Subject: Racing quadcopter for our own catalogue

Hello,

We sell model aircraft and spares to racing pilots and flying clubs. Our members now ask for a complete five-inch FPV racing quadcopter, and we would like one of our own, at about 300 a year. Spares are half our trade. Propellers, motor parts and whatever breaks in a crash should therefore be ours to make, not somebody's line that may be dropped.

It flies on the pack that our pilots already own: four cells, 14.8 V, 1300 mAh, 160 g, 72 x 35 x 30 mm, with an XT60 plug. Ready to fly it should weigh at most 600 g, and our class allows 250 mm between diagonally opposite motors. Each rotor should pull 8 N in bursts of up to 10 s, and we want about 100 km/h. Propellers sold for a 5 mm shaft should fit, and changing one at the track should take one tool.

It will hit gates and land badly, on damp grass and on dusty car parks, between 0 and 35 °C. An arm must take 150 N at its motor, up or down, without staying bent.

We stock the camera (25 mm square case, a 4 mm nub 2 mm long on each side, M12 lens) and the 5.8 GHz transmitter (30 x 21 mm, SMA jack). Pilots set the camera anywhere from 30 to 60 degrees above level between heats, by hand. They also plug in a micro-USB lead to change settings, without opening anything.

It should cost us no more than 450 euros to build, without the pack, and we can't carry heavy tooling on these numbers.

We assemble and solder ourselves. Around us are general machine shops, sheet-metal and casting firms, moulders, a print bureau for plastics and metals, and a circuit-board house. None of them works in fibre composites.

Regards,
Purchasing

**Design reasoning**

**What the craft has to carry**

The budget is 365 g dry, so 525 g with the pack, or 5.15 N. Four rotors at 8 N give 32 N, about six times the weight. At full pull the pack tugs on its strap with 0.16 kg x 32 N / 0.525 kg = 9.8 N. Flight loads are small. The frame is sized by the bad landing: 150 N at one motor.

**How far apart the motors stand**

A five-inch propeller sweeps 127 mm. I set the diagonal at 225 mm, which puts neighbouring motors 159 mm apart and leaves 32 mm between discs. The blades clear the electronics housing by about 7 mm. A 200 mm diagonal would be lighter, but it brings each front motor's axis within 59 mm of that housing, inside the blade's reach of 63 mm.

**One plate or bolted arms**

Bolted arms can be replaced singly, but need a second centre plate. One of 80 x 50 x 2 mm in aluminium adds 22 g before its screws. I take one X-shaped plate and accept that a bent arm costs the whole plate.

Carbon laminate would be lighter, but the customer's suppliers don't work it. The plate is aluminium 7075-T6, 4 mm thick, milled. A pocket 3 mm deep under each arm leaves a 1 mm skin and two rails, and saves about 10 g an arm. The weakest section is 56 mm from the centre, where the arm is 21.2 mm wide and its section modulus is about 22 mm³. There 150 N x 56.5 mm / 22 mm³ = 385 MPa, against a yield of about 480 MPa. A plain 3 mm plate weighs about the same and would also hold. Near the root, though, its second moment is 48 mm⁴ against 79 mm⁴, and a stiff arm is better for the gyro.

**Where the pack goes**

On top it would sit above a 46 mm housing, among lens and aerials. I strap it under the plate instead. The 15 mm strap passes through two slots, between two foam pads 12 mm thick. The pads cushion the pack, and the empty craft stands on them. The price is that the pack meets the ground first. A stone could pierce a cell there and set it alight, so the pack needs a stiff tray under it and up its sides, held by the same strap and tested in drops on gravel. The model that follows shows the craft without its pack and doesn't have this tray. The tray's material, its thickness and the height of its sides have still to be worked out, within the 35 g that the check below leaves for it, and no craft may be sold without it.

**Motors that can be sold as spares**

Each motor has a stator of 22 x 4 mm wound for 2300 rpm/V, which gives 4.15 mN m an ampere. At the controller's limit of 24 A, less 1 A for iron losses, that is 0.095 N m. At 20,000 rpm it is 199 W. I estimate 8 N from the propeller there, still to be tested. The stator is rated 18 A, and 24 A for 10 s, which matches the bursts.

Wound stators, magnets and 684 bearings are bought. Base, bell, flux ring and shaft are turned: at 1,200 of each a year this needs no dies, and the customer owns the spares. The shaft is 4 mm in its bearings and 5 mm above them, with an M5 end. A flange on it takes the nut's pull, so the nut clamps propeller and bell together. Propeller thrust passes through a clip and shim to the lower bearing, which bears on a shoulder in the base.

**Propellers**

Three blades have a pitch of about 100 mm over their outer 25 mm. At 20,000 rpm that is 33 m/s, or 120 km/h, before slip. At the same revs a three-inch pitch gives 25 m/s, short of the 28 m/s asked for. Two turn each way, so that their torques cancel. They are moulded in glass-filled nylon, in simple moulds without slides, shared by 600 a year of each hand plus spares.

**A housing that holds the camera**

The pod needs a lens slot, a side window, leaning aerial sockets and thirteen lead slots, facing many different ways. A mould with that many slides would cost, at my estimate, over 10,000 euros: more than 33 euros a craft in the first year. A thermoformed cover is cheap, but has no seats for camera or aerials. The 450 euro aim decides for sintered PA12, with a 1.8 mm wall and no mould.

The camera's nubs snap into two spring cheeks. A clamping screw would hold any angle, but needs a tool. Round notches need none, but four of them would let it rest only at 30, 40, 50 and 60 degrees. So the lens passes through one slot from 30 to 60 degrees, with parallel sides 14.4 mm apart. They squeeze an O-ring behind its head from 2 to 1.6 mm at any angle, and friction holds the camera. The USB window is 21 x 11.2 mm, enough for a plug of 10.6 x 8.5 mm.

**Speed controllers in the propellers' wash**

Four 30 A controllers inside the pod would crowd it and heat each other. They lie on the arms, from 52.5 to 82.5 mm out, where the propellers blow on them and the motor leads are short. Each has a heat spreader under its sleeve and is taped down.

**Boards and wiring**

Power board and flight controller stack on a 30.5 mm square and join by a 2 x 4 header. The four controllers can draw 96 A, within the XT60's 100 A peak. Battery leads are 14 AWG, arm leads 18 AWG and motor leads 20 AWG. A bridge in the pod presses the battery leads on the plate, so that a light tug doesn't reach the solder. Camera, transmitter and receiver together take 470 mA from a 2 A, 5 V converter. There is no fuse or switch; pulling the plug cuts everything.

**Bumpers**

A soft TPU bumper slips over each arm's tip, with 3.8 mm of material in front of it. It is small and sold as a spare, and 1,200 a year share a mould with one slide.

**Putting it together and getting back in**

1. Build the motors and solder each to its controller on the bench.
2. Screw the motors to the plate from below; stick and tape down the controllers.
3. Thread the strap, fit the power board, solder all leads from above, and plug in the flight controller.
4. Fill the pod, hold it above the plate, plug in its three leads and drive four screws.
5. Add bumpers, foam and propellers.

The pod lifts 50 mm with its plugs in. A bumper slides off before its motor is unscrewed, since its band covers two of the heads.

**Check against the brief**

- Motor diagonal, 250 mm at most: met, 225 mm.
- Flying mass, 600 g at most: to be weighed on the first craft, with its tray. The estimate is 525 g, but the plate, motors and propellers may add some 40 g, which leaves 35 g for the pack's tray.
- 8 N a rotor and 100 km/h: to be tested.
- 150 N at a motor: met, 385 MPa at the weakest section, about a fifth below yield.
- Bad landings on the pack: missed, until its tray is worked out and has passed its drops on gravel.
- Camera, anywhere from 30 to 60 degrees by hand: met for the range. Between the lens's neck and the slot's sides the ring has (14.4 - 11.2) / 2 = 1.6 mm at any angle. Friction alone holds the camera, and the holding force is to be tested.
- Pack and XT60: met. The strap's loop round pack, foam and plate takes at most about 162 of its 200 mm; the tray will take some of the rest.
- Camera and transmitter: met for the sizes given, with cheeks 25.6 mm apart for the 25 mm case and rails 21.5 mm apart for the 21 mm board. The size and place of the lens's neck and the places of the SMA jack and channel button are assumed, and must be measured on stocked units before release.
- Micro-USB without opening: met, a 21 x 11.2 mm window for a 10.6 x 8.5 mm plug.
- Propellers for a 5 mm shaft: met for hubs 6 to 8.8 mm high. One 8 mm spanner changes them.
- Crash parts and motor parts as own spares: partly missed. Plate, pod, bumpers, propellers and turned motor parts are the customer's own; stators, magnets, bearings and the video antenna are bought. Bearings of size 684 have many makers, but the other three need drawings of the customer's own, so that a second maker can step in. The model gives their shapes, but no such drawings: the winding's turns and wire and the antenna's tuning have to be settled with a maker, and the extra price has to be asked.
- Damp, dust and 0 to 35 °C: to be tested. The bearings have only shields, and the pod is open at its slots, so the boards need a protective coating, which isn't in the model yet. How hot motors and controllers run at 35 °C has to be worked out.
- 450 euros: not costed. The printed pod, the single plate and the few simple moulds serve it. Parts, hours and the three moulds have to be quoted; until then it isn't shown that the tooling is light enough.

Weak spots: PA12 is stiffer than a rubbery pod and may crack in a hard hit. Gate hits therefore stay open: what the 1.8 mm wall withstands must be worked out, and the wall thickened if that is too little. The blades' trailing edges, about 0.5 mm thick so that they fill, cost some thrust. Soldered controllers are slow to change.

design.py (build123d, millimetres) builds the pieces and their assembly, and ends with product, the parts list, where each made piece names the folder of its shop programs. Its other words: bodies: what moves as one, the first standing still; joins: how the copies of a body hold; joints: a tree, each at 0 in the pose drawn; holds_by: the pair that keeps a setting, or hand, or load; flexible: thin and springy; cables: drawn only; order: each copy with the way it comes from, and how far; show: about six seconds of the product at work; in_place: wound, tied or threaded where it sits; yearly: how many are made in a year; spec: the ratings, loads, sizes and flows of such a product; drives: what moves each axis; tools: tool points with their payload; balances: it walks, flies, swims or balances. Part 1 of 2:

FILE: design.py
"""Five-inch FPV racing quadcopter: a one-piece X plate, a printed pod and four 2204 outrunners.

The nose points to -y and the craft's left side is +x. On an arm, x runs outward and y to the left.
"""

import functools
import math

from build123d import *


ON_BASE = (Align.CENTER, Align.CENTER, Align.MIN)

DIAGONAL = 225
MOTOR_AT = DIAGONAL / 2
ARM_ANGLES = (225, 315, 45, 135)  # front right, front left, rear left, rear right
FOAM_T, PLATE_T = 12, 4
DECK = FOAM_T + PLATE_T  # the plate's top face
ARM_ROOT_HALF, ARM_FLARE_FROM = 10.6, 56
ARM_WIDE_HALF, ARM_FLARE_TO = 15.2, 106
ARM_POINT, ARM_TIP_R = 138.5, 10
PLATE_NOSE, PLATE_NOSE_R = -48.6, 33.5
PLATE_TAIL, PLATE_TAIL_R = 55, 21.5
CROOK_R, SHOULDER_R, PLATE_CHAMFER = 23, 5, 0.3
M3_CLEAR = 3.2
MOTOR_HOLES = (16, 19)  # 22xx motor cross, M3
CLIP_RELIEF, HEAD_RECESS_D, HEAD_RECESS_H = 8, 6.2, 2
POCKET_ENDS, POCKET_SKIN, POCKET_R = ((24, 4), (100, 12)), 1, 3.5  # under each arm: along it, half width; the rails thin out with the moment
STACK_Y, STACK_PITCH = -14, 30.5  # flight controller pattern, M3
POD_SCREW_REAR = 43
POD_SCREW_FRONT = -39
POD_SCREW_SIDE = (20.2, -6)
STRAP_Y, STRAP_W, STRAP_T = 2, 15, 1.2
STRAP_SLOT_X, STRAP_SLOT_W, STRAP_SLOT_L = 7.5, 3, 19

POD_WALL = 1.8
# Sections fan out from the foot to the nose: front end (y, z), rear end (y, z), half widths from front to rear.
POD_SECTIONS = (
    ((-47.5, DECK), (53.6, DECK), (15.8, 25.7, 25.7, 24.1, 23.3, 19.4, 10.6)),
    ((-52.3, 26.5), (24, 33.2), (11.8, 19.4, 22, 22.4, 20.8, 16.3, 8.8)),
    ((-56.8, 36.5), (-11, 50.4), (8.8, 15.4, 18.8, 19.4, 17.4, 13.2, 7)),
    ((-61.4, 46), (-41, 61.9), (5.4, 9.4, 11.2, 11.6, 10.8, 8.8, 4.8)),
    ((-65, 53.5), (-55, 65.6), (3, 5, 6, 6.2, 5.8, 4.8, 2.6)),
)
TAIL_TRIM = 1.5  # the tail's foot ends in a land of 0.9, since a feather edge doesn't sinter
PIVOT_Y, PIVOT_Z, NOSE_R, NOSE_EDGE_R = -38, 39.6, 22.3, 2
CAMERA_TILT, CAMERA_RANGE = 50, (30, 60)
LENS_SLOT_W = 14.4  # its parallel sides squeeze the O-ring alike at every tilt
NOSE_WALL, SLOT_LAND = 3.4, 1.5  # the nose is thickened inward; the O-ring sits on a land behind the slot's outer edge
SLOT_LEAD_IN, SLOT_BLEND_R = 20, 2  # degrees, ISO 3601-2: the ring comes from inside up a slope that is rounded into the land
SPINE_R, SPINE_ROWS = 2, ((-39, -0.2), (-32, 0.35), (-16, 0.4), (0, 0.4), (14, 0.35), (26, -0.2))  # the ridge along the back: y, height
NUB_D, NUB_L, NUB_PLAY = 4, 2, 0.3
# The camera's nubs snap into two cheeks, slit from the wall: 7 N/mm each and 0.9% of strain, so 10 to 25 N in and 15 to 45 N out
CHEEK_W, CHEEK_T, CHEEK_HEAD_T, CHEEK_SLIT = 9, 1.9, 3.1, 1.1
CHEEK_TAIL, CHEEK_KNEE, CHEEK_ROOT, CHEEK_LEAN = -6.4, 3.8, 11, 20  # along the lens, from the pivot
NUB_CATCH, NUB_WAY_IN, NUB_WAY_OUT = 0.7, 20, 30  # the crest's height and its two slopes
USB_Y, USB_WINDOW_Z, USB_WINDOW_L, USB_WINDOW_H = -16.2, 29, 21, 11.2  # passes the largest micro-USB B plug, 10.6 x 8.5
LEAD_SLOT_W, LEAD_SLOT_H, LEAD_SLOT_L = 3.8, 3.4, 5.8
FRONT_SLOTS = ((25, -13.6, -35), (26, -25.5, -35), (23.4, -34.6, -20))  # x, y, heading
REAR_SLOTS = ((23.4, 11.6, 30), (22.7, 22.7, 45), (21.4, 32.6, 45))
BATTERY_SLOT, BATTERY_SLOT_W, BATTERY_SLOT_H = (12, 46, 62), 10, 4.4
CLAMP_AT, CLAMP_L, CLAMP_W, CLAMP_H = 7, 4, 8.6, 2.8  # a bridge behind that slot presses the battery lead on the plate
NUT_AF, NUT_H = 5.5, 2.4  # ISO 4032 M3
INSERT_D, INSERT_L, INSERT_BOSS_W, INSERT_BOSS_H = 4, 4, 9.6, (5.5, 10)  # M3 heat-set inserts
SIDE_BOSS_D, SIDE_BOSS_H, SIDE_PILOT = 6.6, 8.4, 2.5
TUBE_FOOT, TUBE_WAY = (13.2, 1.4, 43), (43, 20, 41)
TUBE_D, TUBE_WALL, TUBE_L, TUBE_SUNK = 3.1, 0.6, 70, 6
TUBE_SOCKET, TUBE_LAND, TUBE_RELIEF = 3.03, 1.6, 3.3  # only a short reamed land at the mouth grips the tube, with about 25 N
TUBE_BOSS_D, TUBE_BOSS_R = 5.2, 3.5
SMA_AT, SMA_LEAN, SMA_HOLE, SMA_BOSS_D, SMA_SEAT_T = (5.7, 32.4, 27.8), 25, 6.6, 10, 2  # SMA, 1/4-36
SMA_SEAT_D, SMA_PAD_D, SMA_PAD_T = 12, 17, 3.8  # the roof is thickened round the seat
BUTTON_AT, BUTTON_HOLE = (-10.7, -8.7), 3
RAIL_T = 8  # the rails run out into the wall

BUMPER_MOUTH, BUMPER_TIP, BUMPER_EDGE_R, BUMPER_LIP = 98.5, 138.7, 1, 1.6
BUMPER_OUTLINE = ((BUMPER_MOUTH, 17), (113, 18.2), (125, 16), (133, 10.8))
BUMPER_WINDOW, BUMPER_WINDOW_R = ((BUMPER_MOUTH, 12.5), (112, 13.4), (120.5, 12.5), (133.5, 0)), 1.5
BUMPER_BAND = 10  # a band under the arm ties the legs, and must stretch 6% to pass the arm's widest place

FOAM_CORNER = 1.5
FOAM_RELIEF = 6.5  # lets a key or driver reach each screw under the pads
FOAM_OUTLINE = ((0, 8.5), (25, 8.5), (29.5, 12), (29.5, 21), (25, 25), (15, 28), (15, 41.5), (9.5, 47), (0, 47))

# ---- Motor, 2204, 2300 rpm/V; heights are taken from the plate
BELL_D = 27.9
PAST_RIM = BELL_D / 2 + 2
BASE_H, BASE_FOOT_D, BASE_RIM, BASE_LEGS, BASE_LEG_W = 5, 24.6, 1.2, 4, 6
BASE_WINDOW = (6.8, 12.4)  # radii
STEP_D, TUBE_OD, TUBE_TOP = 12.4, 11, 11.6
BEARING_BORE, BEARING_D, BEARING_W, BEARING_RING_D = 4, 9, 4, 5.6  # 684ZZ
LOWER_BEARING_Z, SHOULDER_BORE, SEAT_D = 0.2, 8, BEARING_D - 0.01
UPPER_BEARING_Z = TUBE_TOP - BEARING_W
JOURNAL_D = BEARING_BORE - 0.01  # the shaft is a light press fit in the upper bearing; below it, it is ground smaller and slides in the lower one
STATOR_D, STATOR_H, STATOR_Z, TEETH = 22, 4, 6.6, 12
TOOTH_W, YOKE_D, SHOE_T, SLOT_MOUTH, COIL_T = 1.5, 13.2, 0.7, 1.3, 1.3
POLES, MAGNET_ARC, MAGNET_H, AIR_GAP, GLUE_LINE = 14, 21, 5, 0.25, 0.02
RING_Z, RING_H = 5.5, 6.5
RING_BORE = 25.4  # a wall of 1.25 carries the magnets' flux below the steel's knee
RING_TOP = RING_Z + RING_H
SPIGOT_H, BELL_BORE, BELL_ROOF, BELL_ROOF_D = 1, 23.6, 13.2, 19
COMB_H, SEAT_PLAY = 1, 0.25  # teeth under the spigot space the magnets; degrees of play a side
MAGNET_TOP = RING_TOP - SPIGOT_H
BELL_RIM, BELL_EAVE, BELL_CROWN = 12.5, 13.4, 15.8
BOSS_D, BOSS_TOP = 10.6, 20
SPOKES, SPOKE_W, VENT_RADII, VENT_CORNER = 6, 3.4, (6.4, 11.7), 1.3
PROP_SHAFT_D, SHAFT_PRESS, SHAFT_TOP, SHAFT_THREAD_FROM = 5, 0.02, 36.3, 28  # M5 x 0.8; full thread runs through the nut's nylon ring
THREAD_CHAMFER = 0.5
FLANGE_D, FLANGE_T, COLLAR_D, SHAFT_END = 7, 0.9, 5.2, -1.9
SHIM_T, CLIP_T, CLIP_GROOVE_D, CLIP_D = 0.3, 0.6, 3.2, 7  # DIN 6799 3.2
CLIP_Z = LOWER_BEARING_Z - SHIM_T - CLIP_T  # clear of the foot, so that it slides in from the side; the shim is picked for 0.05 of end play
LEAD_IN = 0.3

# ---- Propeller, 5 x 4 inch, three blades
PROP_D, BLADES, HUB_D, HUB_H, HUB_BORE, DRAFT = 127, 3, 13.8, 8.5, 5.1, 1
HUB_PARTING, ROOT_R = 4.3, 0.6
# Radius, leading edge (y, z), trailing edge (y, z), thickness.
BLADE_SECTIONS = (
    (4, (4.4, 7), (-4.4, 1.7), 2.4),
    (9, (6.1, 7.3), (-5.4, 1.2), 2.2),
    (16, (7.4, 7.6), (-6.7, 0.9), 2),
    (27, (8.2, 7.9), (-8.1, 0.8), 2),
    (39, (8.2, 7.9), (-8.5, 1.3), 2),
    (50, (7.4, 7.8), (-7.7, 2.9), 1.8),
    (58, (6.3, 7.7), (-6.2, 4.2), 1.7),
    (64, (5.2, 7.6), (-4.6, 5.1), 1.6),
)
BLADE_CAMBER, BLADE_CREST = 0.04, 0.25  # camber and thickest place, as shares of the chord
BLADE_EDGE = 0.3  # the trailing edge's share of the thickness; a 12% aerofoil with a land of 0.5 is the thinnest that fills
BLADE_TIP = ((60, 7), (62.8, 2), (63.1, -6))
BLADE_ANGLES = (-77.5, -105.3, -21.5, -48)
WASHER_D, WASHER_TOP_D, WASHER_T, WASHER_EDGE = 13.2, 10.8, 2, 0.8
LOCK_NUT_AF, LOCK_NUT_H, LOCK_RING_D = 8, 5, 6.2

# ---- Speed controller, 30 A, on the arm
ESC_AT, ESC_L, ESC_W, ESC_T, ESC_CORNER = 67.5, 30, 18, 1.2, 1
ESC_INPUT_X, ESC_POWER_Y, ESC_SIGNAL_Y, ESC_PHASE_X = -12.6, 6.2, 1, 12.6
ESC_ROWS, FET_COLUMNS, FET_SIZE, FET_H = (-5.6, 0, 5.6), (0, 5.8), 3.3, 1
SPREADER_L, SPREADER_W, SPREADER_T = 14, 16, 1.21
ESC_PAD_T, SLEEVE_T, ESC_BELOW, TAPE_T = 1, 0.25, 1.3, 0.2
ESC_ABOVE = FET_H + SPREADER_T  # the spreader is the tallest part: sleeve and tape lie on it and pass its heat to the propeller's wash
ESC_Z = ESC_PAD_T + SLEEVE_T + ESC_BELOW
ESC_TOP = ESC_Z + ESC_T + ESC_ABOVE + SLEEVE_T
TAPE_ROWS = (*[(x, 10, ESC_TOP) for x in (52, ARM_FLARE_FROM, 74, 82)], (88.5, 6, 4.4))  # along the arm, half width on top, height
MOTOR_AMPS = 24  # the controller's current limit

# ---- Board stack
BOARD_W, BOARD_CORNER, SCALLOP_D = 36, 2.5, 7.4
POWER_T, CONTROL_T, LOW_SPACER, HIGH_SPACER, SPACER_D = 1.6, 1.2, 3, 5, 5
POWER_Z = DECK + LOW_SPACER
POWER_TOP = POWER_Z + POWER_T
CONTROL_Z = POWER_TOP + HIGH_SPACER
CONTROL_TOP = CONTROL_Z + CONTROL_T
WAIST_W, WAIST_L, TAB_END = 24, 23, 38.5  # the power board is narrow where the leads climb on to it
STACK_SCREW_L = 18
# Solder pads and sockets, from the middle of the stack; all leads are soldered on top of the power board.
BATTERY_PADS, BATTERY_HOLE, POWER_HOLE = (4, 33.8), 3.6, 1.8
FRONT_ESC_PADS, FRONT_SIGNAL_PADS = ((9.6, 2), (7.5, -15.6)), ((10.6, -5), (10.6, -7))
REAR_ESC_PADS, REAR_SIGNAL_PADS = ((9.6, 28.7), (9.6, 36.2)), ((10.6, 31.5), (10.6, 33.4))
HEADER_AT, HEADER_ROWS, HEADER_PITCH, HEADER_PIN = (0, 13), 4, 1.27, 0.4  # 2 x 4 pins join the two boards
HEADER_W, HEADER_BASE, HEADER_PIN_L, HEADER_SOCKET_H = 3.4, 1.5, 2.5, 3.4
SOCKETS = {"camera": (-8, -3), "transmitter": (5, 10), "receiver": (-6, 10)}
SOCKET_SIZE, PLUG_H, PLUG_PITCH, PLUG_WIRE = (5, 2.9, 4.3), 6.3, 1, 0.8  # JST SH, three poles
USB_SIZE = (5.3, 7.5, 2.5)  # micro-USB B

# ---- Bought units
CASE_W, CASE_FRONT, CASE_BACK, CASE_CORNER, CASE_WALL = 25, 4.5, -7, 3.5, 1.5
SENSOR_W, SENSOR_Z, SENSOR_T = 23, -2, 1.2
LENS_FRONT, LENS_D, LENS_THREAD_D, LENS_GLASS_D = 24.3, 13.9, 12, 8.4  # M12 x 0.5
LENS_NECK_D, LENS_HEAD, O_RING_BORE, O_RING_CORD = 11.2, 22.4, 11, 2  # an O-ring behind the lens's head is squeezed 20% between the slot's sides
VTX_L, VTX_W, VTX_T, VTX_TOP, VTX_TAIL = 30, 21, 1, -4.8, 4
SMA_D, SMA_PITCH, SMA_BODY, SMA_AF, SMA_NUT_H = 6.35, 0.706, 7, 8, 8.5
SMA_FLANGE_D, PANEL_WASHER_T, PANEL_NUT_H = 9.5, 0.4, 1.6
SMA_FREE, SMA_ENGAGED = 5.6, 5.4  # IEC 61169-15: the jack stands 5.54 clear for the plug's nut
SMA_JACK_L = PANEL_WASHER_T + PANEL_NUT_H + SMA_FREE
SMA_NUT_FROM = SMA_JACK_L - SMA_ENGAGED
COAX_D, BOOT_TOP, SLEEVE_TOP, BAND_FROM, HEAD_FROM, HEAD_TOP = 2.4, 24.5, 28.5, 38, 41.5, 60.5
LOBE_WIRE, LOBE_R, LOBE_ARC, LOBE_DIP, LOBE_SKEW, LOBE_HUB, LOBE_TURN = 0.95, 15.2, 96, -15, 52, 55.5, 17
RECEIVER_AT, RECEIVER_LEAN, RECEIVER_SIZE, RECEIVER_PAD_T = (0, -13, 48.2), 23, (11, 20, 3.2), 1  # under the pod's roof
XT60_SIZE, XT60_PITCH, XT60_CUP_L = (16, 15.6, 8), 7.2, 3.5
XT60_GRIP, XT60_RIBS, XT60_RIB_PITCH = (6.4, 9, 0.4), 3, 1.6
XT60_AT, XT60_HEADING, XT60_DROOP = (5.5, 80), 130, 17
SHRINK_L, SHRINK_D = 14, 4.8
RING_BARS, RING_HEIGHT, RING_WIRE = (-30, -40), 19, 1.8
BATTERY_WIRE, POWER_WIRE, PHASE_WIRE, SIGNAL_WIRE, AERIAL_WIRE = 3.2, 2.2, 1.5, 1, 0.8  # 14, 18, 20, 28 AWG; coaxial
LEAD_SLEEVE_AT, LEAD_SLEEVE_L, LEAD_SLEEVE_Z = 95, 6, 1.5

# ---- Places
ARMS = [Rot(0, 0, angle) for angle in ARM_ANGLES]
MOTORS = [arm * Pos(MOTOR_AT, 0, DECK) for arm in ARMS]
ROTORS = [Pos(motor.position) * Rot(0, 0, angle) for motor, angle in zip(MOTORS, BLADE_ANGLES)]
ESCS = [arm * Pos(ESC_AT, 0, DECK + ESC_Z) for arm in ARMS]
MOTOR_SCREWS = [(way * span / 2 * math.cos(math.radians(a)), way * span / 2 * math.sin(math.radians(a)))
                for span, a in zip(MOTOR_HOLES, (45, -45)) for way in (1, -1)]
STACK_HOLES = [(i * STACK_PITCH / 2, j * STACK_PITCH / 2) for i in (-1, 1) for j in (-1, 1)]
STACK_POSTS = [(x, y + STACK_Y) for x, y in STACK_HOLES]
END_SCREWS = [(0, POD_SCREW_FRONT), (0, POD_SCREW_REAR)]
STRAP_SLOTS = [(side * STRAP_SLOT_X, STRAP_Y) for side in (-1, 1)]
SIDE_SCREWS = [(side * POD_SCREW_SIDE[0], POD_SCREW_SIDE[1]) for side in (-1, 1)]
FOAM_HOLES = [(x, STRAP_Y - y) for x, y in (*END_SCREWS, *SIDE_SCREWS, *STACK_POSTS) if STRAP_Y - y > STRAP_W / 2]  # both pads are cut alike
CAMERA = Pos(0, PIVOT_Y, PIVOT_Z) * Rot(90 - CAMERA_TILT, 0, 0)
ANTENNA = Pos(*SMA_AT) * Rot(-SMA_LEAN, 0, 0)
RECEIVER = Pos(*RECEIVER_AT) * Rot(180 - RECEIVER_LEAN, 0, 0)
TUBES = [Plane((side * TUBE_FOOT[0], *TUBE_FOOT[1:]), z_dir=(side * TUBE_WAY[0], *TUBE_WAY[1:])).location for side in (-1, 1)]
XT60_Z = XT60_SIZE[0] * math.sin(math.radians(XT60_DROOP)) + XT60_SIZE[2] / 2 * math.cos(math.radians(XT60_DROOP))
XT60 = Pos(*XT60_AT, XT60_Z) * Rot(0, 0, XT60_HEADING) * Rot(0, XT60_DROOP, 0)
HEAD_DOWN = Rot(180, 0, 0)


def both_sides(half):
    """A closed outline from its half, which begins and ends on the y axis."""
    return [*half[1:-1], *((-x, y) for x, y in half[-2:0:-1])]


def turned(*profile):
    """The section of a round piece about z, from its (radius, height) corners."""
    with BuildSketch(Plane.XZ) as section:
        with BuildLine():
            Polyline(*profile, close=True)
        make_face()
    return section.sketch


def ring(outside, bore, height):
    with BuildPart() as part:
        with BuildSketch():
            Circle(outside / 2)
            Circle(bore / 2, mode=Mode.SUBTRACT)
        extrude(amount=height)
    return part.part


def arm_half_width(x):
    return ARM_ROOT_HALF + (ARM_WIDE_HALF - ARM_ROOT_HALF) * max(x - ARM_FLARE_FROM, 0) / (ARM_FLARE_TO - ARM_FLARE_FROM)


# ======================================================================== airframe

@functools.cache
def arm_outline():
    with BuildSketch() as arm:
        with BuildLine():
            edge = Polyline((0, 0), (0, ARM_ROOT_HALF), (ARM_FLARE_FROM, ARM_ROOT_HALF), (ARM_FLARE_TO, ARM_WIDE_HALF))
            TangentArc(edge @ 1, (ARM_POINT, 0), tangent=edge % 1)
            mirror(about=Plane.XZ)
        make_face()
        fillet(arm.vertices().sort_by(Axis.X)[-1], ARM_TIP_R)
    return arm.sketch


def plate_outline():
    with BuildSketch() as outline:
        with Locations(*ARMS):
            add(arm_outline())
        fillet([v for v in outline.vertices() if abs(v.Y) < 0.1], CROOK_R)
        # round decks under the pod's nose and tail fill the front and rear crooks
        for end, radius in ((PLATE_NOSE, PLATE_NOSE_R), (PLATE_TAIL, PLATE_TAIL_R)):
            with BuildSketch(mode=Mode.PRIVATE) as deck:
                with Locations((0, end - math.copysign(radius, end))):
                    Circle(radius)
                Polygon((0, 0), (2 * end, 2 * end), (-2 * end, 2 * end), align=None, mode=Mode.INTERSECT)
            add(deck.sketch)
        fillet([v for v in outline.vertices() if 10 < abs(v.X) < 30 and 30 < abs(v.Y) < 50], SHOULDER_R)
    return outline.sketch


def arm_pocket():
    with BuildSketch() as pocket:
        Polygon(*[(x, -y) for x, y in POCKET_ENDS], *POCKET_ENDS[::-1], align=None)
        fillet(pocket.vertices(), POCKET_R)
    return pocket.sketch


def make_plate():
    with BuildPart() as plate:
        with BuildSketch():
            add(plate_outline())
            with Locations(*STRAP_SLOTS):
                SlotOverall(STRAP_SLOT_L, STRAP_SLOT_W, rotation=90, mode=Mode.SUBTRACT)
        extrude(amount=PLATE_T, dir=(0, 0, 1))
        chamfer(plate.faces().filter_by(Plane.XY).edges(), PLATE_CHAMFER)
        with BuildSketch():
            with Locations(*ARMS):
                add(arm_pocket())
        extrude(amount=PLATE_T - POCKET_SKIN, dir=(0, 0, 1), mode=Mode.SUBTRACT)
        with Locations(*[arm * Pos(MOTOR_AT, 0) * HEAD_DOWN for arm in ARMS]):
            Hole(CLIP_RELIEF / 2)
            with Locations(*[(x, -y) for x, y in MOTOR_SCREWS]):
                CounterBoreHole(M3_CLEAR / 2, HEAD_RECESS_D / 2, HEAD_RECESS_H)
        with Locations(*STACK_POSTS, *END_SCREWS, *SIDE_SCREWS):
            Hole(M3_CLEAR / 2)
    return plate.part


def pod_points(front, rear, halves):
    """Points round one section of the pod, closer together at its ends."""
    a, b, steps = Vector(0, *front), Vector(0, *rear), len(halves) + 1
    left = [a + (b - a) * ((1 - math.cos(math.pi * k / steps)) / 2) + Vector(half, 0, 0) for k, half in enumerate(halves, 1)]
    return [a, *left, b, *(Vector(-p.X, p.Y, p.Z) for p in left[::-1])]


@functools.cache
def pod_body(wall=0):
    """The pod's outer form, or with a wall the room inside it: a loft whose nose is an arc about the camera's pivot."""
    rings = [pod_points(*section) for section in POD_SECTIONS]
    sections = []
    for i, points in enumerate(rings):
        below, above, inner = rings[max(i - 1, 0)], rings[min(i + 1, len(rings) - 1)], []
        across = Vector(1, 0, 0).cross(points[len(points) // 2] - points[0]).normalized()
        for k, point in enumerate(points):
            along = points[(k + 1) % len(points)] - points[k - 1]
            inward, normal = across.cross(along).normalized(), (above[k] - below[k]).cross(along).normalized()
            inner.append(point + inward * (wall / inward.dot(normal)))
        sections.append(Face(Wire([Edge.make_spline(inner, periodic=True, parameters=list(range(len(inner) + 1)))])))
    with BuildPart() as body:
        loft(sections)
        with BuildSketch(Plane.YZ):
            with Locations((PIVOT_Y, PIVOT_Z)):
                Polygon((0, 0), (0.4 * NOSE_R, 2 * NOSE_R), (-2 * NOSE_R, 2 * NOSE_R), (-2 * NOSE_R, -0.3 * NOSE_R), align=None)
                Circle(NOSE_R - NOSE_WALL if wall else NOSE_R, mode=Mode.SUBTRACT)
        extrude(amount=BOARD_W, both=True, mode=Mode.SUBTRACT)
        if not wall:
            fillet(body.faces().filter_by(GeomType.CYLINDER).edges(), NOSE_EDGE_R)
    return body.part


def skirt_slot(x, y, heading, width, height, depth):
    """An arch through the pod's skirt, from outside to depth behind (x, y)."""
    way = Vector(math.cos(math.radians(heading)), math.sin(math.radians(heading)), 0)
    with BuildPart() as slot:
        with BuildSketch(Plane((x, y, DECK), x_dir=(-way.Y, way.X, 0), z_dir=way).offset(width / 2 + 1)):
            RectangleRounded(width, 2 * height, min(width / 2, height) - 0.2)
        extrude(amount=-(width / 2 + 1 + depth))
    return slot.part


def pod_spine():
    """A low ridge along the back, which fades out at both ends."""
    with BuildPart() as spine:
        for y, height in SPINE_ROWS:
            top = max(point.Z for point, _ in pod_body().find_intersection_points(Axis((0, y, 0), (0, 0, 1))))
            with BuildSketch(Plane.XZ.offset(-y)):
                with Locations((0, top + height - SPINE_R)):
                    Circle(SPINE_R)
        loft()
    return spine.part


def tube_boss():
    """Its mouth is at z = 0; a hollow blend runs out into the roof."""
    r, foot = TUBE_BOSS_D / 2, -TUBE_SUNK - 1
    with BuildPart() as boss:
        with BuildSketch(Plane.XZ):
            with BuildLine():
                blend = JernArc((r, -0.4), (0, -1), TUBE_BOSS_R, 70)
                Polyline(blend @ 1, (r, foot), (0, foot), (0, 0), (r - 0.4, 0), blend @ 0)
            make_face()
        revolve(axis=Axis.Z)
    return boss.part


def tube_socket():
    """Lead-in, land and relief for the tube, and a funnel through which the aerial is fed from inside."""
    land, relief, bore = TUBE_SOCKET / 2, TUBE_RELIEF / 2, TUBE_D / 2 - TUBE_WALL
    with BuildPart() as socket:
        revolve(turned((0, 0), (land + LEAD_IN, 0), (land, -LEAD_IN), (land, -LEAD_IN - TUBE_LAND), (relief, -2 * LEAD_IN - TUBE_LAND), (relief, -TUBE_SUNK),
                       (bore, -TUBE_SUNK), (bore, -TUBE_SUNK - 0.5), (bore + 0.5, -TUBE_SUNK - 1), (0, -TUBE_SUNK - 1)), Axis.Z)
    return socket.part


def lens_slot():
    """About the camera's pivot, with z along the lens at its steepest: two parallel lands, the O-ring's lead-in behind them, and round ends."""
    r, throat, mouth, outside = LENS_SLOT_W / 2, NOSE_R - SLOT_LAND, NOSE_R - 2 * NOSE_WALL, NOSE_R + 2 * NOSE_WALL
    flare = (throat - mouth) * math.tan(math.radians(SLOT_LEAD_IN))
    span = CAMERA_RANGE[1] - CAMERA_RANGE[0]
    with BuildPart() as slot:
        with BuildSketch(Plane.XZ) as section:
            Polygon(*both_sides(((0, mouth), (r + flare, mouth), (r, throat), (r, outside), (0, outside))), align=None)
            fillet(section.vertices().group_by(Axis.Y)[1], SLOT_BLEND_R)
        revolve(axis=Axis.X, revolution_arc=span)
        for turn in (0, span):
            with Locations(Rot(turn, 0, 0) * Pos(0, 0, mouth + 0.5)):
                Cylinder(r, 3 * NOSE_WALL, align=ON_BASE)
    return slot.part


def camera_cheek():
    """The left cheek and the buttress that limits its travel, seen from the camera's underside."""
    face, lean = CASE_W / 2 + NUB_PLAY, (CHEEK_ROOT - CHEEK_KNEE) * math.tan(math.radians(CHEEK_LEAN))
    back = [(face + CHEEK_HEAD_T, CHEEK_TAIL), (face + CHEEK_HEAD_T, NUB_D / 2), (face + CHEEK_T, CHEEK_KNEE), (face + CHEEK_T - lean, CHEEK_ROOT)]
    with BuildSketch() as cheek:
        Polygon((face, CHEEK_TAIL), (CASE_W, CHEEK_TAIL), (CASE_W, CHEEK_ROOT + 3), (face - lean, CHEEK_ROOT + 3), (face - lean, CHEEK_ROOT), (face, CHEEK_KNEE), align=None)
        Polygon(*[(x + CHEEK_SLIT, z) for x, z in back], *back[::-1], align=None, mode=Mode.SUBTRACT)
        fillet([v for v in cheek.vertices() if abs(v.Y - CHEEK_ROOT) < 0.1 and v.X > face - lean + 0.1], 0.4)
    return cheek.sketch


def make_pod():
    vtx_middle = -SMA_AT[0]
    with BuildPart() as fittings:  # all that stands in the room inside
        for (x, y), height in zip(END_SCREWS, INSERT_BOSS_H):
            with Locations((x, y + math.copysign(3, y), DECK)):
                Box(INSERT_BOSS_W, INSERT_BOSS_W + 5, height, align=ON_BASE)
        with BuildSketch(Plane.XY.offset(DECK)):
            with Locations(*[(x + math.copysign(3, x), y) for x, y in SIDE_SCREWS]):
                SlotCenterToCenter(6, SIDE_BOSS_D)
        extrude(amount=SIDE_BOSS_H)
        with Locations(Pos(*BATTERY_SLOT[:2], DECK) * Rot(0, 0, BATTERY_SLOT[2]) * Pos(-CLAMP_AT, 0)):
            Box(CLAMP_L, 2 * BATTERY_SLOT_W, INSERT_BOSS_H[1], align=ON_BASE)
        for turn in (0, 180):
            with BuildSketch(CAMERA * Rot(0, 0, turn) * Rot(90, 0, 0)):
                add(camera_cheek())
            extrude(amount=CHEEK_W / 2, both=True)
        for side in (-1, 1):  # the transmitter's pocket
            with Locations(ANTENNA * Pos(vtx_middle + side * (VTX_W + RAIL_T + 0.5) / 2, VTX_TAIL - VTX_L / 2, VTX_TOP - VTX_T)):
                Box(RAIL_T, VTX_L - 12, 10, align=ON_BASE)
        with Locations(ANTENNA * Pos(0, 0, -SMA_PAD_T)):
            Cylinder(SMA_PAD_D / 2, 10, align=ON_BASE)
        with Locations(RECEIVER * HEAD_DOWN):  # a flat for the receiver
            Box(*RECEIVER_SIZE[:2], 4, align=ON_BASE)
    with BuildPart() as pod:
        add(pod_body())
        add(pod_spine())
        add(pod_body(POD_WALL) - fittings.part, mode=Mode.SUBTRACT)
        # the tail's land, from the last lead slots on
        foot = [(p.X, p.Y - TAIL_TRIM) for p in pod_points(*POD_SECTIONS[0])]
        with BuildSketch(Plane.XY.offset(DECK)):
            with Locations((0, REAR_SLOTS[-1][1])):
                Rectangle(2 * BOARD_W, BOARD_W, align=(Align.CENTER, Align.MIN))
            add(Face(Wire([Edge.make_spline(foot, periodic=True, parameters=list(range(len(foot) + 1)))])), mode=Mode.SUBTRACT)
        extrude(amount=POD_WALL, dir=(0, 0, 1), mode=Mode.SUBTRACT)
        # lens slot, from the steepest tilt down to the lowest
        with Locations(Pos(0, PIVOT_Y, PIVOT_Z) * Rot(90 - CAMERA_RANGE[1], 0, 0)):
            add(lens_slot(), mode=Mode.SUBTRACT)
        # the camera's nubs ride over a crest into their seats, and back over it when the lens is pushed
        tip, seat = CASE_W / 2 + NUB_L, (NUB_D + NUB_PLAY) / 2
        floor, crest = tip + NUB_PLAY, tip - NUB_CATCH
        slope_in, slope_out = math.tan(math.radians(NUB_WAY_IN)), math.tan(math.radians(NUB_WAY_OUT))
        with Locations(CAMERA):
            Cylinder(seat, 2 * floor, rotation=(0, 90, 0), mode=Mode.SUBTRACT)
        with BuildSketch(CAMERA * Rot(90, 0, 0)):
            Polygon(*both_sides(((0, CHEEK_TAIL), (floor, CHEEK_TAIL), (crest, CHEEK_TAIL + (floor - crest) / slope_in), (crest, -seat - NUB_CATCH / slope_out),
                                 (floor, -seat + NUB_PLAY / slope_out), (floor, 0), (0, 0))), align=None)
        extrude(amount=seat, both=True, mode=Mode.SUBTRACT)
        # USB window, with a curved top
        with BuildSketch(Plane.YZ.offset(BOARD_W / 2 - 2)):
            with Locations((USB_Y, USB_WINDOW_Z)):
                with BuildLine():
                    flat, low, high = (USB_WINDOW_L - USB_WINDOW_H) / 2, -USB_WINDOW_H / 2, USB_WINDOW_H / 2
                    Line((-flat, low), (flat, low))
                    ThreePointArc((flat, low), (USB_WINDOW_L / 2, -0.4), (flat + 1, high - 1))
                    ThreePointArc((flat + 1, high - 1), (0, high), (-flat - 1, high - 1))
                    ThreePointArc((-flat - 1, high - 1), (-USB_WINDOW_L / 2, -0.4), (-flat, low))
                window = make_face(mode=Mode.PRIVATE)
                add(window)
        extrude(amount=12, mode=Mode.SUBTRACT)
        # three slots for each arm's leads, and one for the battery lead
        for x, y, heading in (*FRONT_SLOTS, *REAR_SLOTS):
            add(skirt_slot(x, y, heading, LEAD_SLOT_W, LEAD_SLOT_H, LEAD_SLOT_L), mode=Mode.SUBTRACT)
            add(skirt_slot(-x, y, 180 - heading, LEAD_SLOT_W, LEAD_SLOT_H, LEAD_SLOT_L), mode=Mode.SUBTRACT)
        add(skirt_slot(*BATTERY_SLOT, BATTERY_SLOT_W, BATTERY_SLOT_H, CLAMP_AT - CLAMP_L / 2 + 0.5), mode=Mode.SUBTRACT)
        add(skirt_slot(*BATTERY_SLOT, CLAMP_W, CLAMP_H, CLAMP_AT + CLAMP_L), mode=Mode.SUBTRACT)
        # holes for the inserts and the screws
        with Locations(*[(x, y, DECK) for x, y in END_SCREWS]):
            Cylinder(INSERT_D / 2, INSERT_L + 0.2, align=ON_BASE, mode=Mode.SUBTRACT)
            Cylinder(M3_CLEAR / 2, 10, align=ON_BASE, mode=Mode.SUBTRACT)
        with Locations(*[(x, y, DECK) for x, y in SIDE_SCREWS]):
            Cylinder(SIDE_PILOT / 2, SIDE_BOSS_H - 1.2, align=ON_BASE, mode=Mode.SUBTRACT)
            Cone(M3_CLEAR / 2, SIDE_PILOT / 2, 0.6, align=ON_BASE, mode=Mode.SUBTRACT)
        # blended bosses for the antenna tubes, and their sockets
        with Locations(*TUBES):
            add(tube_boss())
            add(tube_socket(), mode=Mode.SUBTRACT)
        # seat of the SMA connector, and the hole over the channel button
        with Locations(ANTENNA):
            with Locations((0, 0, -SMA_SEAT_T / 2)):
                Cylinder(SMA_BOSS_D / 2, SMA_SEAT_T)
            Cylinder(SMA_SEAT_D / 2, 5, align=ON_BASE, mode=Mode.SUBTRACT)
            Cylinder(SMA_HOLE / 2, 8, mode=Mode.SUBTRACT)
            with Locations((0, 0, -SMA_SEAT_T - 1.5)):
                Cylinder(SMA_FLANGE_D / 2 + 0.4, 3, mode=Mode.SUBTRACT)
            with Locations(BUTTON_AT):
                Cylinder(BUTTON_HOLE / 2, 10, mode=Mode.SUBTRACT)
    return pod.part


def make_bumper():
    """Stands about the arm's axis, with the plate's underside at z = 0."""
    with BuildPart() as bumper:
        with BuildSketch(Plane.XY.offset(-BUMPER_LIP)):
            with BuildLine():
                rim = Spline(*BUMPER_OUTLINE, (BUMPER_TIP, 0), *[(x, -y) for x, y in BUMPER_OUTLINE[::-1]])
                Line(rim @ 0, rim @ 1)
            make_face()
        extrude(amount=PLATE_T + 2 * BUMPER_LIP, dir=(0, 0, 1))
        fillet(bumper.edges().filter_by(GeomType.BSPLINE), BUMPER_EDGE_R)
        with BuildSketch() as window:
            Polygon(*[(x, -y) for x, y in BUMPER_WINDOW[:-1]], *BUMPER_WINDOW[::-1], align=None)
            fillet(window.vertices().sort_by(Axis.X)[2:], BUMPER_WINDOW_R)
        extrude(amount=2 * PLATE_T, both=True, mode=Mode.SUBTRACT)
        with Locations((BUMPER_MOUTH + BUMPER_BAND / 2, 0, -BUMPER_LIP)):
            Box(BUMPER_BAND, 2 * arm_half_width(BUMPER_MOUTH), BUMPER_LIP, align=ON_BASE)
        extrude(arm_outline(), amount=PLATE_T, dir=(0, 0, 1), mode=Mode.SUBTRACT)  # the groove hugs the arm
    return bumper.part


def make_foam_pad():
    with BuildPart() as pad:
        with BuildSketch() as outline:
            Polygon(*both_sides(FOAM_OUTLINE), align=None)
            fillet(outline.vertices(), FOAM_CORNER)
            with Locations(*FOAM_HOLES):
                Circle(FOAM_RELIEF / 2, mode=Mode.SUBTRACT)
        extrude(amount=FOAM_T)
    return pad.part


def make_antenna_tube():
    return ring(TUBE_D, TUBE_D - 2 * TUBE_WALL, TUBE_L)


# ======================================================================== motor and propeller

def sector(radii, count, web, corner):
    """The opening between two of count webs; its middle lies on +x."""
    with BuildSketch() as opening:
        Circle(radii[1])
        Circle(radii[0], mode=Mode.SUBTRACT)
        apex = web / 2 / math.sin(math.pi / count)
        reach = 2 * radii[1]
        Polygon((apex, 0), (apex + reach, -reach * math.tan(math.pi / count)), (apex + reach, reach * math.tan(math.pi / count)), align=None, mode=Mode.INTERSECT)
        fillet(opening.vertices(), corner)
    return opening.sketch


BASE_OUTSIDE = ((BASE_FOOT_D / 2, 0), (BELL_D / 2, BASE_H - BASE_RIM), (BELL_D / 2, BASE_H), (STEP_D / 2, BASE_H), (STEP_D / 2, STATOR_Z),
                (TUBE_OD / 2, STATOR_Z), (TUBE_OD / 2, TUBE_TOP - LEAD_IN), (TUBE_OD / 2 - LEAD_IN, TUBE_TOP))


def make_motor_base():
    seat, shoulder = SEAT_D / 2, SHOULDER_BORE / 2
    with BuildPart() as base:
        revolve(turned(*BASE_OUTSIDE, (seat + LEAD_IN, TUBE_TOP), (seat, TUBE_TOP - LEAD_IN), (seat, UPPER_BEARING_Z), (shoulder, UPPER_BEARING_Z),
                       (shoulder, LOWER_BEARING_Z + BEARING_W), (seat, LOWER_BEARING_Z + BEARING_W), (seat, LEAD_IN), (seat + LEAD_IN, 0)), Axis.Z)
        with BuildSketch():  # four legs carry the rim
            with PolarLocations(0, BASE_LEGS):
                add(sector((BASE_WINDOW[0], PAST_RIM), BASE_LEGS, BASE_LEG_W, VENT_CORNER))
        extrude(amount=BASE_H - BASE_RIM, mode=Mode.SUBTRACT)
        with BuildSketch():
            with PolarLocations(0, BASE_LEGS):
                add(sector(BASE_WINDOW, BASE_LEGS, BASE_LEG_W, VENT_CORNER))
            with Locations(*MOTOR_SCREWS):
                Circle(3 / 2)  # M3
        extrude(amount=BASE_H, mode=Mode.SUBTRACT)
    return base.part


BELL_OUTSIDE = ((BELL_D / 2, RING_TOP), (BELL_D / 2, BELL_EAVE), (BOSS_D / 2, BELL_CROWN), (BOSS_D / 2, BOSS_TOP - LEAD_IN), (BOSS_D / 2 - LEAD_IN, BOSS_TOP))
BELL_INSIDE = ((BELL_ROOF_D / 2, BELL_ROOF), (BELL_BORE / 2, RING_TOP), (BELL_BORE / 2, MAGNET_TOP - COMB_H))


def make_bell_top():
    bore, spigot, comb = PROP_SHAFT_D / 2, RING_BORE / 2 - GLUE_LINE, MAGNET_TOP - COMB_H
    with BuildPart() as bell:
        revolve(turned(*BELL_OUTSIDE, (bore, BOSS_TOP), (bore, BELL_ROOF + LEAD_IN), (bore + LEAD_IN, BELL_ROOF), *BELL_INSIDE,
                       (spigot - LEAD_IN, comb), (spigot, comb + LEAD_IN), (spigot, RING_TOP)), Axis.Z)
        with BuildSketch(Plane.XY.offset(comb)):  # a seat for each magnet
            with PolarLocations(0, POLES):
                Polygon((0, 0), *[Vector(PAST_RIM, 0).rotate(Axis.Z, a) for a in (-SEAT_PLAY, MAGNET_ARC + SEAT_PLAY)], align=None)
            Circle(BELL_ROOF_D / 2, mode=Mode.SUBTRACT)
        extrude(amount=COMB_H, mode=Mode.SUBTRACT)
        with BuildSketch(Plane.XY.offset(BELL_RIM)):  # six spokes stand proud of the rim
            with PolarLocations(0, SPOKES):
                add(sector((VENT_RADII[0], PAST_RIM), SPOKES, SPOKE_W, VENT_CORNER))
        extrude(amount=BOSS_TOP, mode=Mode.SUBTRACT)
        with BuildSketch():
            with PolarLocations(0, SPOKES):
                add(sector(VENT_RADII, SPOKES, SPOKE_W, VENT_CORNER))
        extrude(amount=BOSS_TOP, mode=Mode.SUBTRACT)
    return bell.part


def make_flux_ring():
    return ring(BELL_D, RING_BORE, RING_H)


def make_shaft():
    journal, seat, stem = JOURNAL_D / 2, (PROP_SHAFT_D + SHAFT_PRESS) / 2, PROP_SHAFT_D / 2
    groove_top = CLIP_Z + CLIP_T
    with BuildPart() as shaft:
        revolve(turned((0, SHAFT_END), (journal - LEAD_IN, SHAFT_END), (journal, SHAFT_END + LEAD_IN),
                       (journal, CLIP_Z - 0.05), (CLIP_GROOVE_D / 2, CLIP_Z - 0.05), (CLIP_GROOVE_D / 2, groove_top), (journal, groove_top),
                       (journal, UPPER_BEARING_Z - LEAD_IN), (BEARING_BORE / 2, UPPER_BEARING_Z), (BEARING_BORE / 2, TUBE_TOP),
                       (COLLAR_D / 2, TUBE_TOP), (COLLAR_D / 2, BELL_ROOF - FLANGE_T), (FLANGE_D / 2, BELL_ROOF - FLANGE_T),
                       (FLANGE_D / 2, BELL_ROOF), (seat, BELL_ROOF), (seat, BOSS_TOP - 0.5), (stem, BOSS_TOP - 0.2),
                       (stem, SHAFT_TOP - THREAD_CHAMFER), (stem - THREAD_CHAMFER, SHAFT_TOP), (0, SHAFT_TOP)), Axis.Z)
    return shaft.part


def make_magnet():
    with BuildPart() as magnet:
        inner, outer = STATOR_D / 2 + AIR_GAP, RING_BORE / 2 - GLUE_LINE
        revolve(turned((inner, 0), (outer, 0), (outer, MAGNET_H), (inner, MAGNET_H)), Axis.Z, MAGNET_ARC)
    return magnet.part


def make_stator_core():
    with BuildPart() as core:
        with BuildSketch():
            Circle(STATOR_D / 2)
            Circle(STATOR_D / 2 - SHOE_T, mode=Mode.SUBTRACT)
            with PolarLocations(STATOR_D / 2, TEETH, 180 / TEETH):
                Rectangle(3, SLOT_MOUTH, mode=Mode.SUBTRACT)
            with PolarLocations((YOKE_D + STATOR_D - SHOE_T) / 4 - 0.2, TEETH):
                Rectangle((STATOR_D - YOKE_D) / 2, TOOTH_W)
            Circle(YOKE_D / 2)
            Circle(TUBE_OD / 2 + GLUE_LINE, mode=Mode.SUBTRACT)
        extrude(amount=STATOR_H)
    return core.part


def make_winding():
    """Twelve coils of enamelled wire in three layers, linked by a ring of jumpers under the yoke."""
    first, last = YOKE_D / 2 + 0.2, STATOR_D / 2 - SHOE_T - 0.15
    layer = (last - first) / 3
    with BuildPart() as coil:
        for k in range(3):
            with BuildSketch(Plane.YZ.offset(first + k * layer)):
                with Locations((0, STATOR_H / 2)):
                    SlotOverall(STATOR_H + 2 * COIL_T - 0.3 * (k != 1), 2 * (first + k * layer) * math.tan(math.pi / TEETH) - 0.3, rotation=90)
                    Rectangle(TOOTH_W, STATOR_H, mode=Mode.SUBTRACT)
            extrude(amount=layer)
    with BuildPart() as winding:
        with PolarLocations(0, TEETH):
            add(coil.part)
        revolve(turned((first - 0.2, -0.9), (first + 0.5, -0.9), (first + 0.5, -0.2), (first - 0.2, -0.2)), Axis.Z)
    return winding.part


def make_bearing_inner():
    return ring(BEARING_RING_D, BEARING_BORE, BEARING_W)


def make_bearing_outer():
    race, shield = BEARING_D / 2 - 0.7, BEARING_RING_D / 2 + 0.05
    with BuildPart() as outer:
        revolve(turned((race, 0), (BEARING_D / 2, 0), (BEARING_D / 2, BEARING_W), (race, BEARING_W), (race, BEARING_W - 0.3),
                       (shield, BEARING_W - 0.3), (shield, 0.3), (race, 0.3)), Axis.Z)
    return outer.part


def make_shim():
    return ring(BEARING_RING_D + 0.4, BEARING_BORE + 0.1, SHIM_T)


def make_clip():
    with BuildPart() as clip:
        with BuildSketch():
            Circle(CLIP_D / 2)
            Circle(CLIP_GROOVE_D / 2, mode=Mode.SUBTRACT)
            Polygon((0, -1.3), (CLIP_D / 2, -1.6), (CLIP_D / 2, 1.6), (0, 1.3), align=None, mode=Mode.SUBTRACT)
        extrude(amount=CLIP_T)
    return clip.part


def camber_point(section, s, hand, lift=0):
    """The point at s of the chord (0 leading, 1 trailing) on a blade's mean line; lift 1 or -1 gives its back or face."""
    radius, (y0, z0), (y1, z1), thick = section
    # an elliptic nose up to the crest, and from there a taper to the trailing edge
    swell = math.sqrt(max(1 - (1 - s / BLADE_CREST) ** 2, 0)) if s < BLADE_CREST else 1 - (1 - BLADE_EDGE) * ((s - BLADE_CREST) / (1 - BLADE_CREST)) ** 4
    z = z0 + (z1 - z0) * s + BLADE_CAMBER * (y0 - y1) * 4 * s * (1 - s)
    return Vector(radius, hand * (y0 + (y1 - y0) * s), z + lift * thick * swell / 2)


CHORD_STEPS = (0, 0.02, 0.09, 0.25, 0.5, 0.75, 1)


def propeller(hand):
    """hand 1 turns anticlockwise seen from above, -1 clockwise."""
    round_nose = [(s, -1) for s in CHORD_STEPS[:0:-1]] + [(s, 1) for s in CHORD_STEPS]
    sections = []
    for section in BLADE_SECTIONS:
        skin = [camber_point(section, s, hand, lift) for s, lift in round_nose]
        sections.append(Face(Wire([Edge.make_spline(skin, parameters=[lift * math.sqrt(s) for s, lift in round_nose]), Edge.make_line(skin[-1], skin[0])])))
    with BuildPart() as blade:
        loft(sections)
        with BuildSketch():
            with BuildLine():
                tip = ThreePointArc(*[(x, hand * y) for x, y in BLADE_TIP])
                Polyline(tip @ 1, (PROP_D, (tip @ 1).Y), (PROP_D, (tip @ 0).Y), tip @ 0)
            make_face()
        extrude(amount=2 * HUB_H, mode=Mode.SUBTRACT)
    slope = math.tan(math.radians(DRAFT))
    with BuildPart() as prop:
        revolve(turned((HUB_BORE / 2, 0), (HUB_D / 2 - slope * HUB_PARTING, 0), (HUB_D / 2, HUB_PARTING),
                       (HUB_D / 2 - slope * (HUB_H - HUB_PARTING), HUB_H), (HUB_BORE / 2, HUB_H)), Axis.Z)
        with PolarLocations(0, BLADES):
            add(blade.part)
        skins = [f for f in prop.faces() if f.geom_type not in (GeomType.CONE, GeomType.CYLINDER, GeomType.PLANE)]
        fillet([e for f in skins for e in f.edges() if math.hypot((e @ 0.5).X, (e @ 0.5).Y) < HUB_D / 2 + 0.1], ROOT_R)
    return prop.part


def make_propeller_ccw():
    return propeller(1)


def make_propeller_cw():
    return propeller(-1)


def make_prop_washer():
    with BuildPart() as washer:
        revolve(turned((HUB_BORE / 2, 0), (WASHER_D / 2, 0), (WASHER_D / 2, WASHER_EDGE), (WASHER_TOP_D / 2, WASHER_T), (HUB_BORE / 2, WASHER_T)), Axis.Z)
    return washer.part

def hex_nut(flats, height, bore):
    with BuildPart() as nut:
        with BuildSketch():
            RegularPolygon(flats / 2, 6, major_radius=False)
        extrude(amount=height)
        edge = flats * 0.06
        revolve(turned((bore / 2, 0), (flats / 2, 0), (flats / 2 + 2 * edge, 1.2 * edge), (flats / 2 + 2 * edge, height - 1.2 * edge),
                       (flats / 2, height), (bore / 2, height)), Axis.Z, mode=Mode.INTERSECT)
    return nut.part


def make_lock_nut():
    hexagon = LOCK_NUT_H - 1.5
    with BuildPart() as nut:
        add(hex_nut(LOCK_NUT_AF, hexagon, PROP_SHAFT_D))
        with Locations((0, 0, hexagon)):
            add(ring(LOCK_NUT_AF - 0.3, PROP_SHAFT_D, LOCK_NUT_H - hexagon))
        fillet(nut.edges().group_by(Axis.Z)[-1].sort_by(SortBy.RADIUS)[-1], 0.7)
        with Locations((0, 0, LOCK_NUT_H)):  # the rolled rim stands over the nylon ring
            Cylinder(LOCK_RING_D / 2, 0.6, mode=Mode.SUBTRACT)
    return nut.part


# ======================================================================== screws

def make_stack_nut():
    return hex_nut(NUT_AF, NUT_H, 3)


def make_pod_insert():
    with BuildPart() as insert:
        revolve(turned((1.5, 0), (1.5, -INSERT_L), (INSERT_D / 2, -INSERT_L), (INSERT_D / 2, 0)), Axis.Z)
    return insert.part


def button_screw(length):
    """ISO 7380 M3."""
    with BuildPart() as screw:
        with BuildSketch(Plane.XZ):
            with BuildLine():
                Polyline((1.15, 1.65), (0, 1.65), (0, -length), (1.15, -length), (1.5, 0.35 - length), (1.5, 0), (2.85, 0), (2.85, 0.25))
                RadiusArc((2.85, 0.25), (1.15, 1.65), -3.2)
            make_face()
        revolve(axis=Axis.Z)
        with BuildSketch(Plane.XY.offset(1.65)):
            RegularPolygon(1, 6, major_radius=False)
        extrude(amount=-1.1, mode=Mode.SUBTRACT)
    return screw.part


def make_motor_screw():
    return button_screw(6)


def make_front_screw():
    return button_screw(10)


def make_rear_screw():
    return button_screw(12)


def make_side_screw():
    return button_screw(10)


def make_stack_screw():
    with BuildPart() as screw:
        revolve(turned((0, -STACK_SCREW_L), (1.15, -STACK_SCREW_L), (1.5, 0.35 - STACK_SCREW_L), (1.5, 0), (2.8, 0), (2.8, 1), (1.8, 2), (0, 2)), Axis.Z)
        with Locations((0, 0, 2)):
            Box(3, 0.7, 2.6, mode=Mode.SUBTRACT)
            Box(0.7, 3, 2.6, mode=Mode.SUBTRACT)
    return screw.part


def make_low_spacer():
    return ring(SPACER_D, M3_CLEAR, LOW_SPACER)


def make_high_spacer():
    return ring(SPACER_D, M3_CLEAR, HIGH_SPACER)


# ======================================================================== boards

def make_power_board():
    """Four ears for the stack's screws, and a tab behind for the capacitors and the battery lead."""
    with BuildPart() as board:
        with BuildSketch() as outline:
            RectangleRounded(BOARD_W, BOARD_W, BOARD_CORNER)
            Rectangle(BOARD_W, WAIST_L, mode=Mode.SUBTRACT)
            with Locations((0, (TAB_END - BOARD_W / 2) / 2)):
                Rectangle(WAIST_W, TAB_END + BOARD_W / 2)
            fillet([v for v in outline.vertices() if abs(abs(v.Y) - WAIST_L / 2) < 0.1 or (abs(abs(v.X) - WAIST_W / 2) < 0.1 and v.Y > 0)], 1)
            with Locations(*STACK_HOLES):
                Circle(M3_CLEAR / 2, mode=Mode.SUBTRACT)
        extrude(amount=POWER_T)
        for pads, hole in (([BATTERY_PADS], BATTERY_HOLE), (FRONT_ESC_PADS + REAR_ESC_PADS, POWER_HOLE)):
            with Locations(*[(side * x, y, POWER_T) for x, y in pads for side in (-1, 1)]):
                Hole(hole / 2)
    return board.part


def make_flight_controller():
    """Scalloped at both sides, where the pod's side bosses pass."""
    with BuildPart() as board:
        with BuildSketch():
            RectangleRounded(BOARD_W, BOARD_W, BOARD_CORNER)
            with Locations(*[(x, y - STACK_Y) for x, y in SIDE_SCREWS]):
                Circle(SCALLOP_D / 2, mode=Mode.SUBTRACT)
            with Locations(*STACK_HOLES):
                Circle(M3_CLEAR / 2, mode=Mode.SUBTRACT)
        extrude(amount=CONTROL_T)
    return board.part


def make_stack_socket():
    with BuildPart() as socket:
        Box(HEADER_W, HEADER_ROWS * HEADER_PITCH, HEADER_SOCKET_H, align=ON_BASE)
        with BuildSketch(Plane.XY.offset(HEADER_SOCKET_H)):
            with GridLocations(HEADER_PITCH, HEADER_PITCH, 2, HEADER_ROWS):
                Rectangle(HEADER_PIN, HEADER_PIN)
        extrude(amount=-HEADER_PIN_L, mode=Mode.SUBTRACT)
    return socket.part


def make_stack_header():
    with BuildPart() as header:
        Box(HEADER_W, HEADER_ROWS * HEADER_PITCH, HEADER_BASE, align=ON_BASE)
        with GridLocations(HEADER_PITCH, HEADER_PITCH, 2, HEADER_ROWS):
            Box(HEADER_PIN, HEADER_PIN, HEADER_BASE + HEADER_PIN_L, align=ON_BASE)
    return header.part


def make_speed_controller():
    with BuildPart() as board:
        with BuildSketch():
            RectangleRounded(ESC_L, ESC_W, ESC_CORNER)
            with Locations((ESC_INPUT_X, ESC_POWER_Y), (ESC_INPUT_X, -ESC_POWER_Y), *[(ESC_PHASE_X, y) for y in ESC_ROWS]):
                Circle(POWER_HOLE / 2, mode=Mode.SUBTRACT)
        extrude(amount=ESC_T)
    return board.part


def make_mosfet():
    with BuildPart() as fet:
        Box(FET_SIZE, FET_SIZE, FET_H, align=ON_BASE)
    return fet.part


def make_heat_spreader():
    with BuildPart() as spreader:
        with BuildSketch():
            RectangleRounded(SPREADER_L, SPREADER_W, 1.5)
        extrude(amount=SPREADER_T)
    return spreader.part


def make_esc_sleeve():
    """Heat-shrink, tight on the board's long edges; the board's underside is at z = 0."""
    height = ESC_BELOW + ESC_T + ESC_ABOVE
    with BuildPart() as sleeve:
        with BuildSketch(Plane.YZ):
            with Locations((0, height / 2 - ESC_BELOW)):
                RectangleRounded(ESC_W + 2 * SLEEVE_T, height + 2 * SLEEVE_T, 0.8 + SLEEVE_T)
                RectangleRounded(ESC_W - 0.06, height, 0.8, mode=Mode.SUBTRACT)
        extrude(amount=ESC_L / 2 - 0.5, both=True)
    return sleeve.part


def make_esc_pad():
    with BuildPart() as pad:
        Box(ESC_L - 3, ESC_W - 2, ESC_PAD_T, align=ON_BASE)
    return pad.part


def tape_section(x, top_half, height, grow):
    side, low, knee = arm_half_width(x) + grow, -PLATE_T - grow, 1.2
    with BuildSketch(Plane.YZ.offset(x)) as section:
        Polygon((side, low), (side, knee), (top_half + grow, height + grow), (-top_half - grow, height + grow), (-side, knee), (-side, low), align=None)
        fillet(section.vertices().group_by(Axis.Y)[-1], 1.4 + grow)
    return section.sketch


def make_arm_tape():
    """Three turns round arm and speed controller, the middle one lying over the others; the plate's top is at z = 0."""
    with BuildPart() as tape:
        loft([tape_section(*row, TAPE_T) for row in TAPE_ROWS], ruled=True)
        loft([tape_section(*row, 2 * TAPE_T) for row in TAPE_ROWS[2:4]], ruled=True)
        loft([tape_section(*row, 0) for row in TAPE_ROWS], ruled=True, mode=Mode.SUBTRACT)
    return tape.part


def make_lead_sleeve():
    with BuildPart() as sleeve:
        with BuildSketch(Plane.YZ):
            SlotOverall(3 * PHASE_WIRE + 1.6, 2 * LEAD_SLEEVE_Z)
            SlotOverall(3 * PHASE_WIRE + 0.5, PHASE_WIRE + 0.4, mode=Mode.SUBTRACT)
        extrude(amount=LEAD_SLEEVE_L / 2, both=True)
    return sleeve.part


def make_usb_socket():
    depth, width, height = USB_SIZE
    mouth = [(-width / 2 + 1, 0), (width / 2 - 1, 0), (width / 2, 1), (width / 2, height), (-width / 2, height), (-width / 2, 1)]
    with BuildPart() as socket:
        with BuildSketch(Plane.YZ):
            Polygon(*mouth, align=None)
        extrude(amount=-depth)
        with BuildSketch(Plane.YZ):
            Polygon(*mouth, align=None)
            offset(amount=-0.3, kind=Kind.INTERSECTION)
            with Locations((0, height - 0.9)):
                Rectangle(5, 0.6, mode=Mode.SUBTRACT)
        extrude(amount=1.5 - depth, mode=Mode.SUBTRACT)
    return socket.part


def make_signal_plug():
    """Socket with its keyed plug in it."""
    with BuildPart() as plug:
        Box(*SOCKET_SIZE, align=ON_BASE)
        Box(SOCKET_SIZE[0] - 1, SOCKET_SIZE[1] - 1, PLUG_H, align=ON_BASE)
    return plug.part


# ======================================================================== camera, radio and supply

def make_camera_case():
    """Looks along +z from its pivot."""
    with BuildPart() as case:
        with BuildSketch(Plane.XY.offset(CASE_BACK)):
            RectangleRounded(CASE_W, CASE_W, CASE_CORNER)
        extrude(amount=CASE_FRONT - CASE_BACK)
        chamfer(case.edges().group_by(Axis.Z)[-1] + case.edges().group_by(Axis.Z)[0], 1.8)
        Cylinder(NUB_D / 2, CASE_W + 2 * NUB_L, rotation=(0, 90, 0))
        with BuildSketch(Plane.XY.offset(CASE_BACK + CASE_WALL)):
            RectangleRounded(CASE_W - 2 * CASE_WALL, CASE_W - 2 * CASE_WALL, CASE_CORNER - 1)
        extrude(amount=CASE_FRONT - CASE_BACK - 2 * CASE_WALL, mode=Mode.SUBTRACT)
        with BuildSketch(Plane.XY.offset(SENSOR_Z)):  # the case's halves pinch the board's rim
            RectangleRounded(SENSOR_W, SENSOR_W, CASE_CORNER - 1)
        extrude(amount=SENSOR_T, mode=Mode.SUBTRACT)
        with Locations((0, 0, CASE_FRONT)):
            Cylinder(LENS_THREAD_D / 2, 3 * CASE_WALL, mode=Mode.SUBTRACT)
        with Locations((0, 0, CASE_FRONT)):  # lens holder and lock ring
            add(ring(LENS_THREAD_D + 3, LENS_THREAD_D, 6))
        with Locations((0, 0, CASE_FRONT + 6)):
            add(ring(LENS_THREAD_D + 3.6, LENS_THREAD_D, 2))
        with Locations((0, 8, CASE_BACK)):  # socket
            Box(6, 3, 2)
    return case.part


def make_sensor_board():
    with BuildPart() as board:
        with BuildSketch(Plane.XY.offset(SENSOR_Z)):
            RectangleRounded(SENSOR_W, SENSOR_W, CASE_CORNER - 1)
        extrude(amount=SENSOR_T)
        Box(9, 9, 2)  # the imager
        with Locations((0, 0, -2.5)):
            Box(11, 11, 1)  # its processor
    return board.part


def make_camera_lens():
    neck = LENS_HEAD - 1.3 * O_RING_CORD  # the thread's relief
    with BuildPart() as lens:
        revolve(turned((0, CASE_FRONT), (LENS_THREAD_D / 2, CASE_FRONT), (LENS_THREAD_D / 2, neck), (LENS_NECK_D / 2, neck), (LENS_NECK_D / 2, LENS_HEAD),
                       (LENS_D / 2, LENS_HEAD), (LENS_D / 2, LENS_FRONT - 0.3), (LENS_D / 2 - 0.3, LENS_FRONT), (LENS_GLASS_D / 2 + 1, LENS_FRONT),
                       (LENS_GLASS_D / 2, LENS_FRONT - 1), (LENS_GLASS_D / 2, LENS_FRONT - 2), (0, LENS_FRONT - 2)), Axis.Z)
    return lens.part
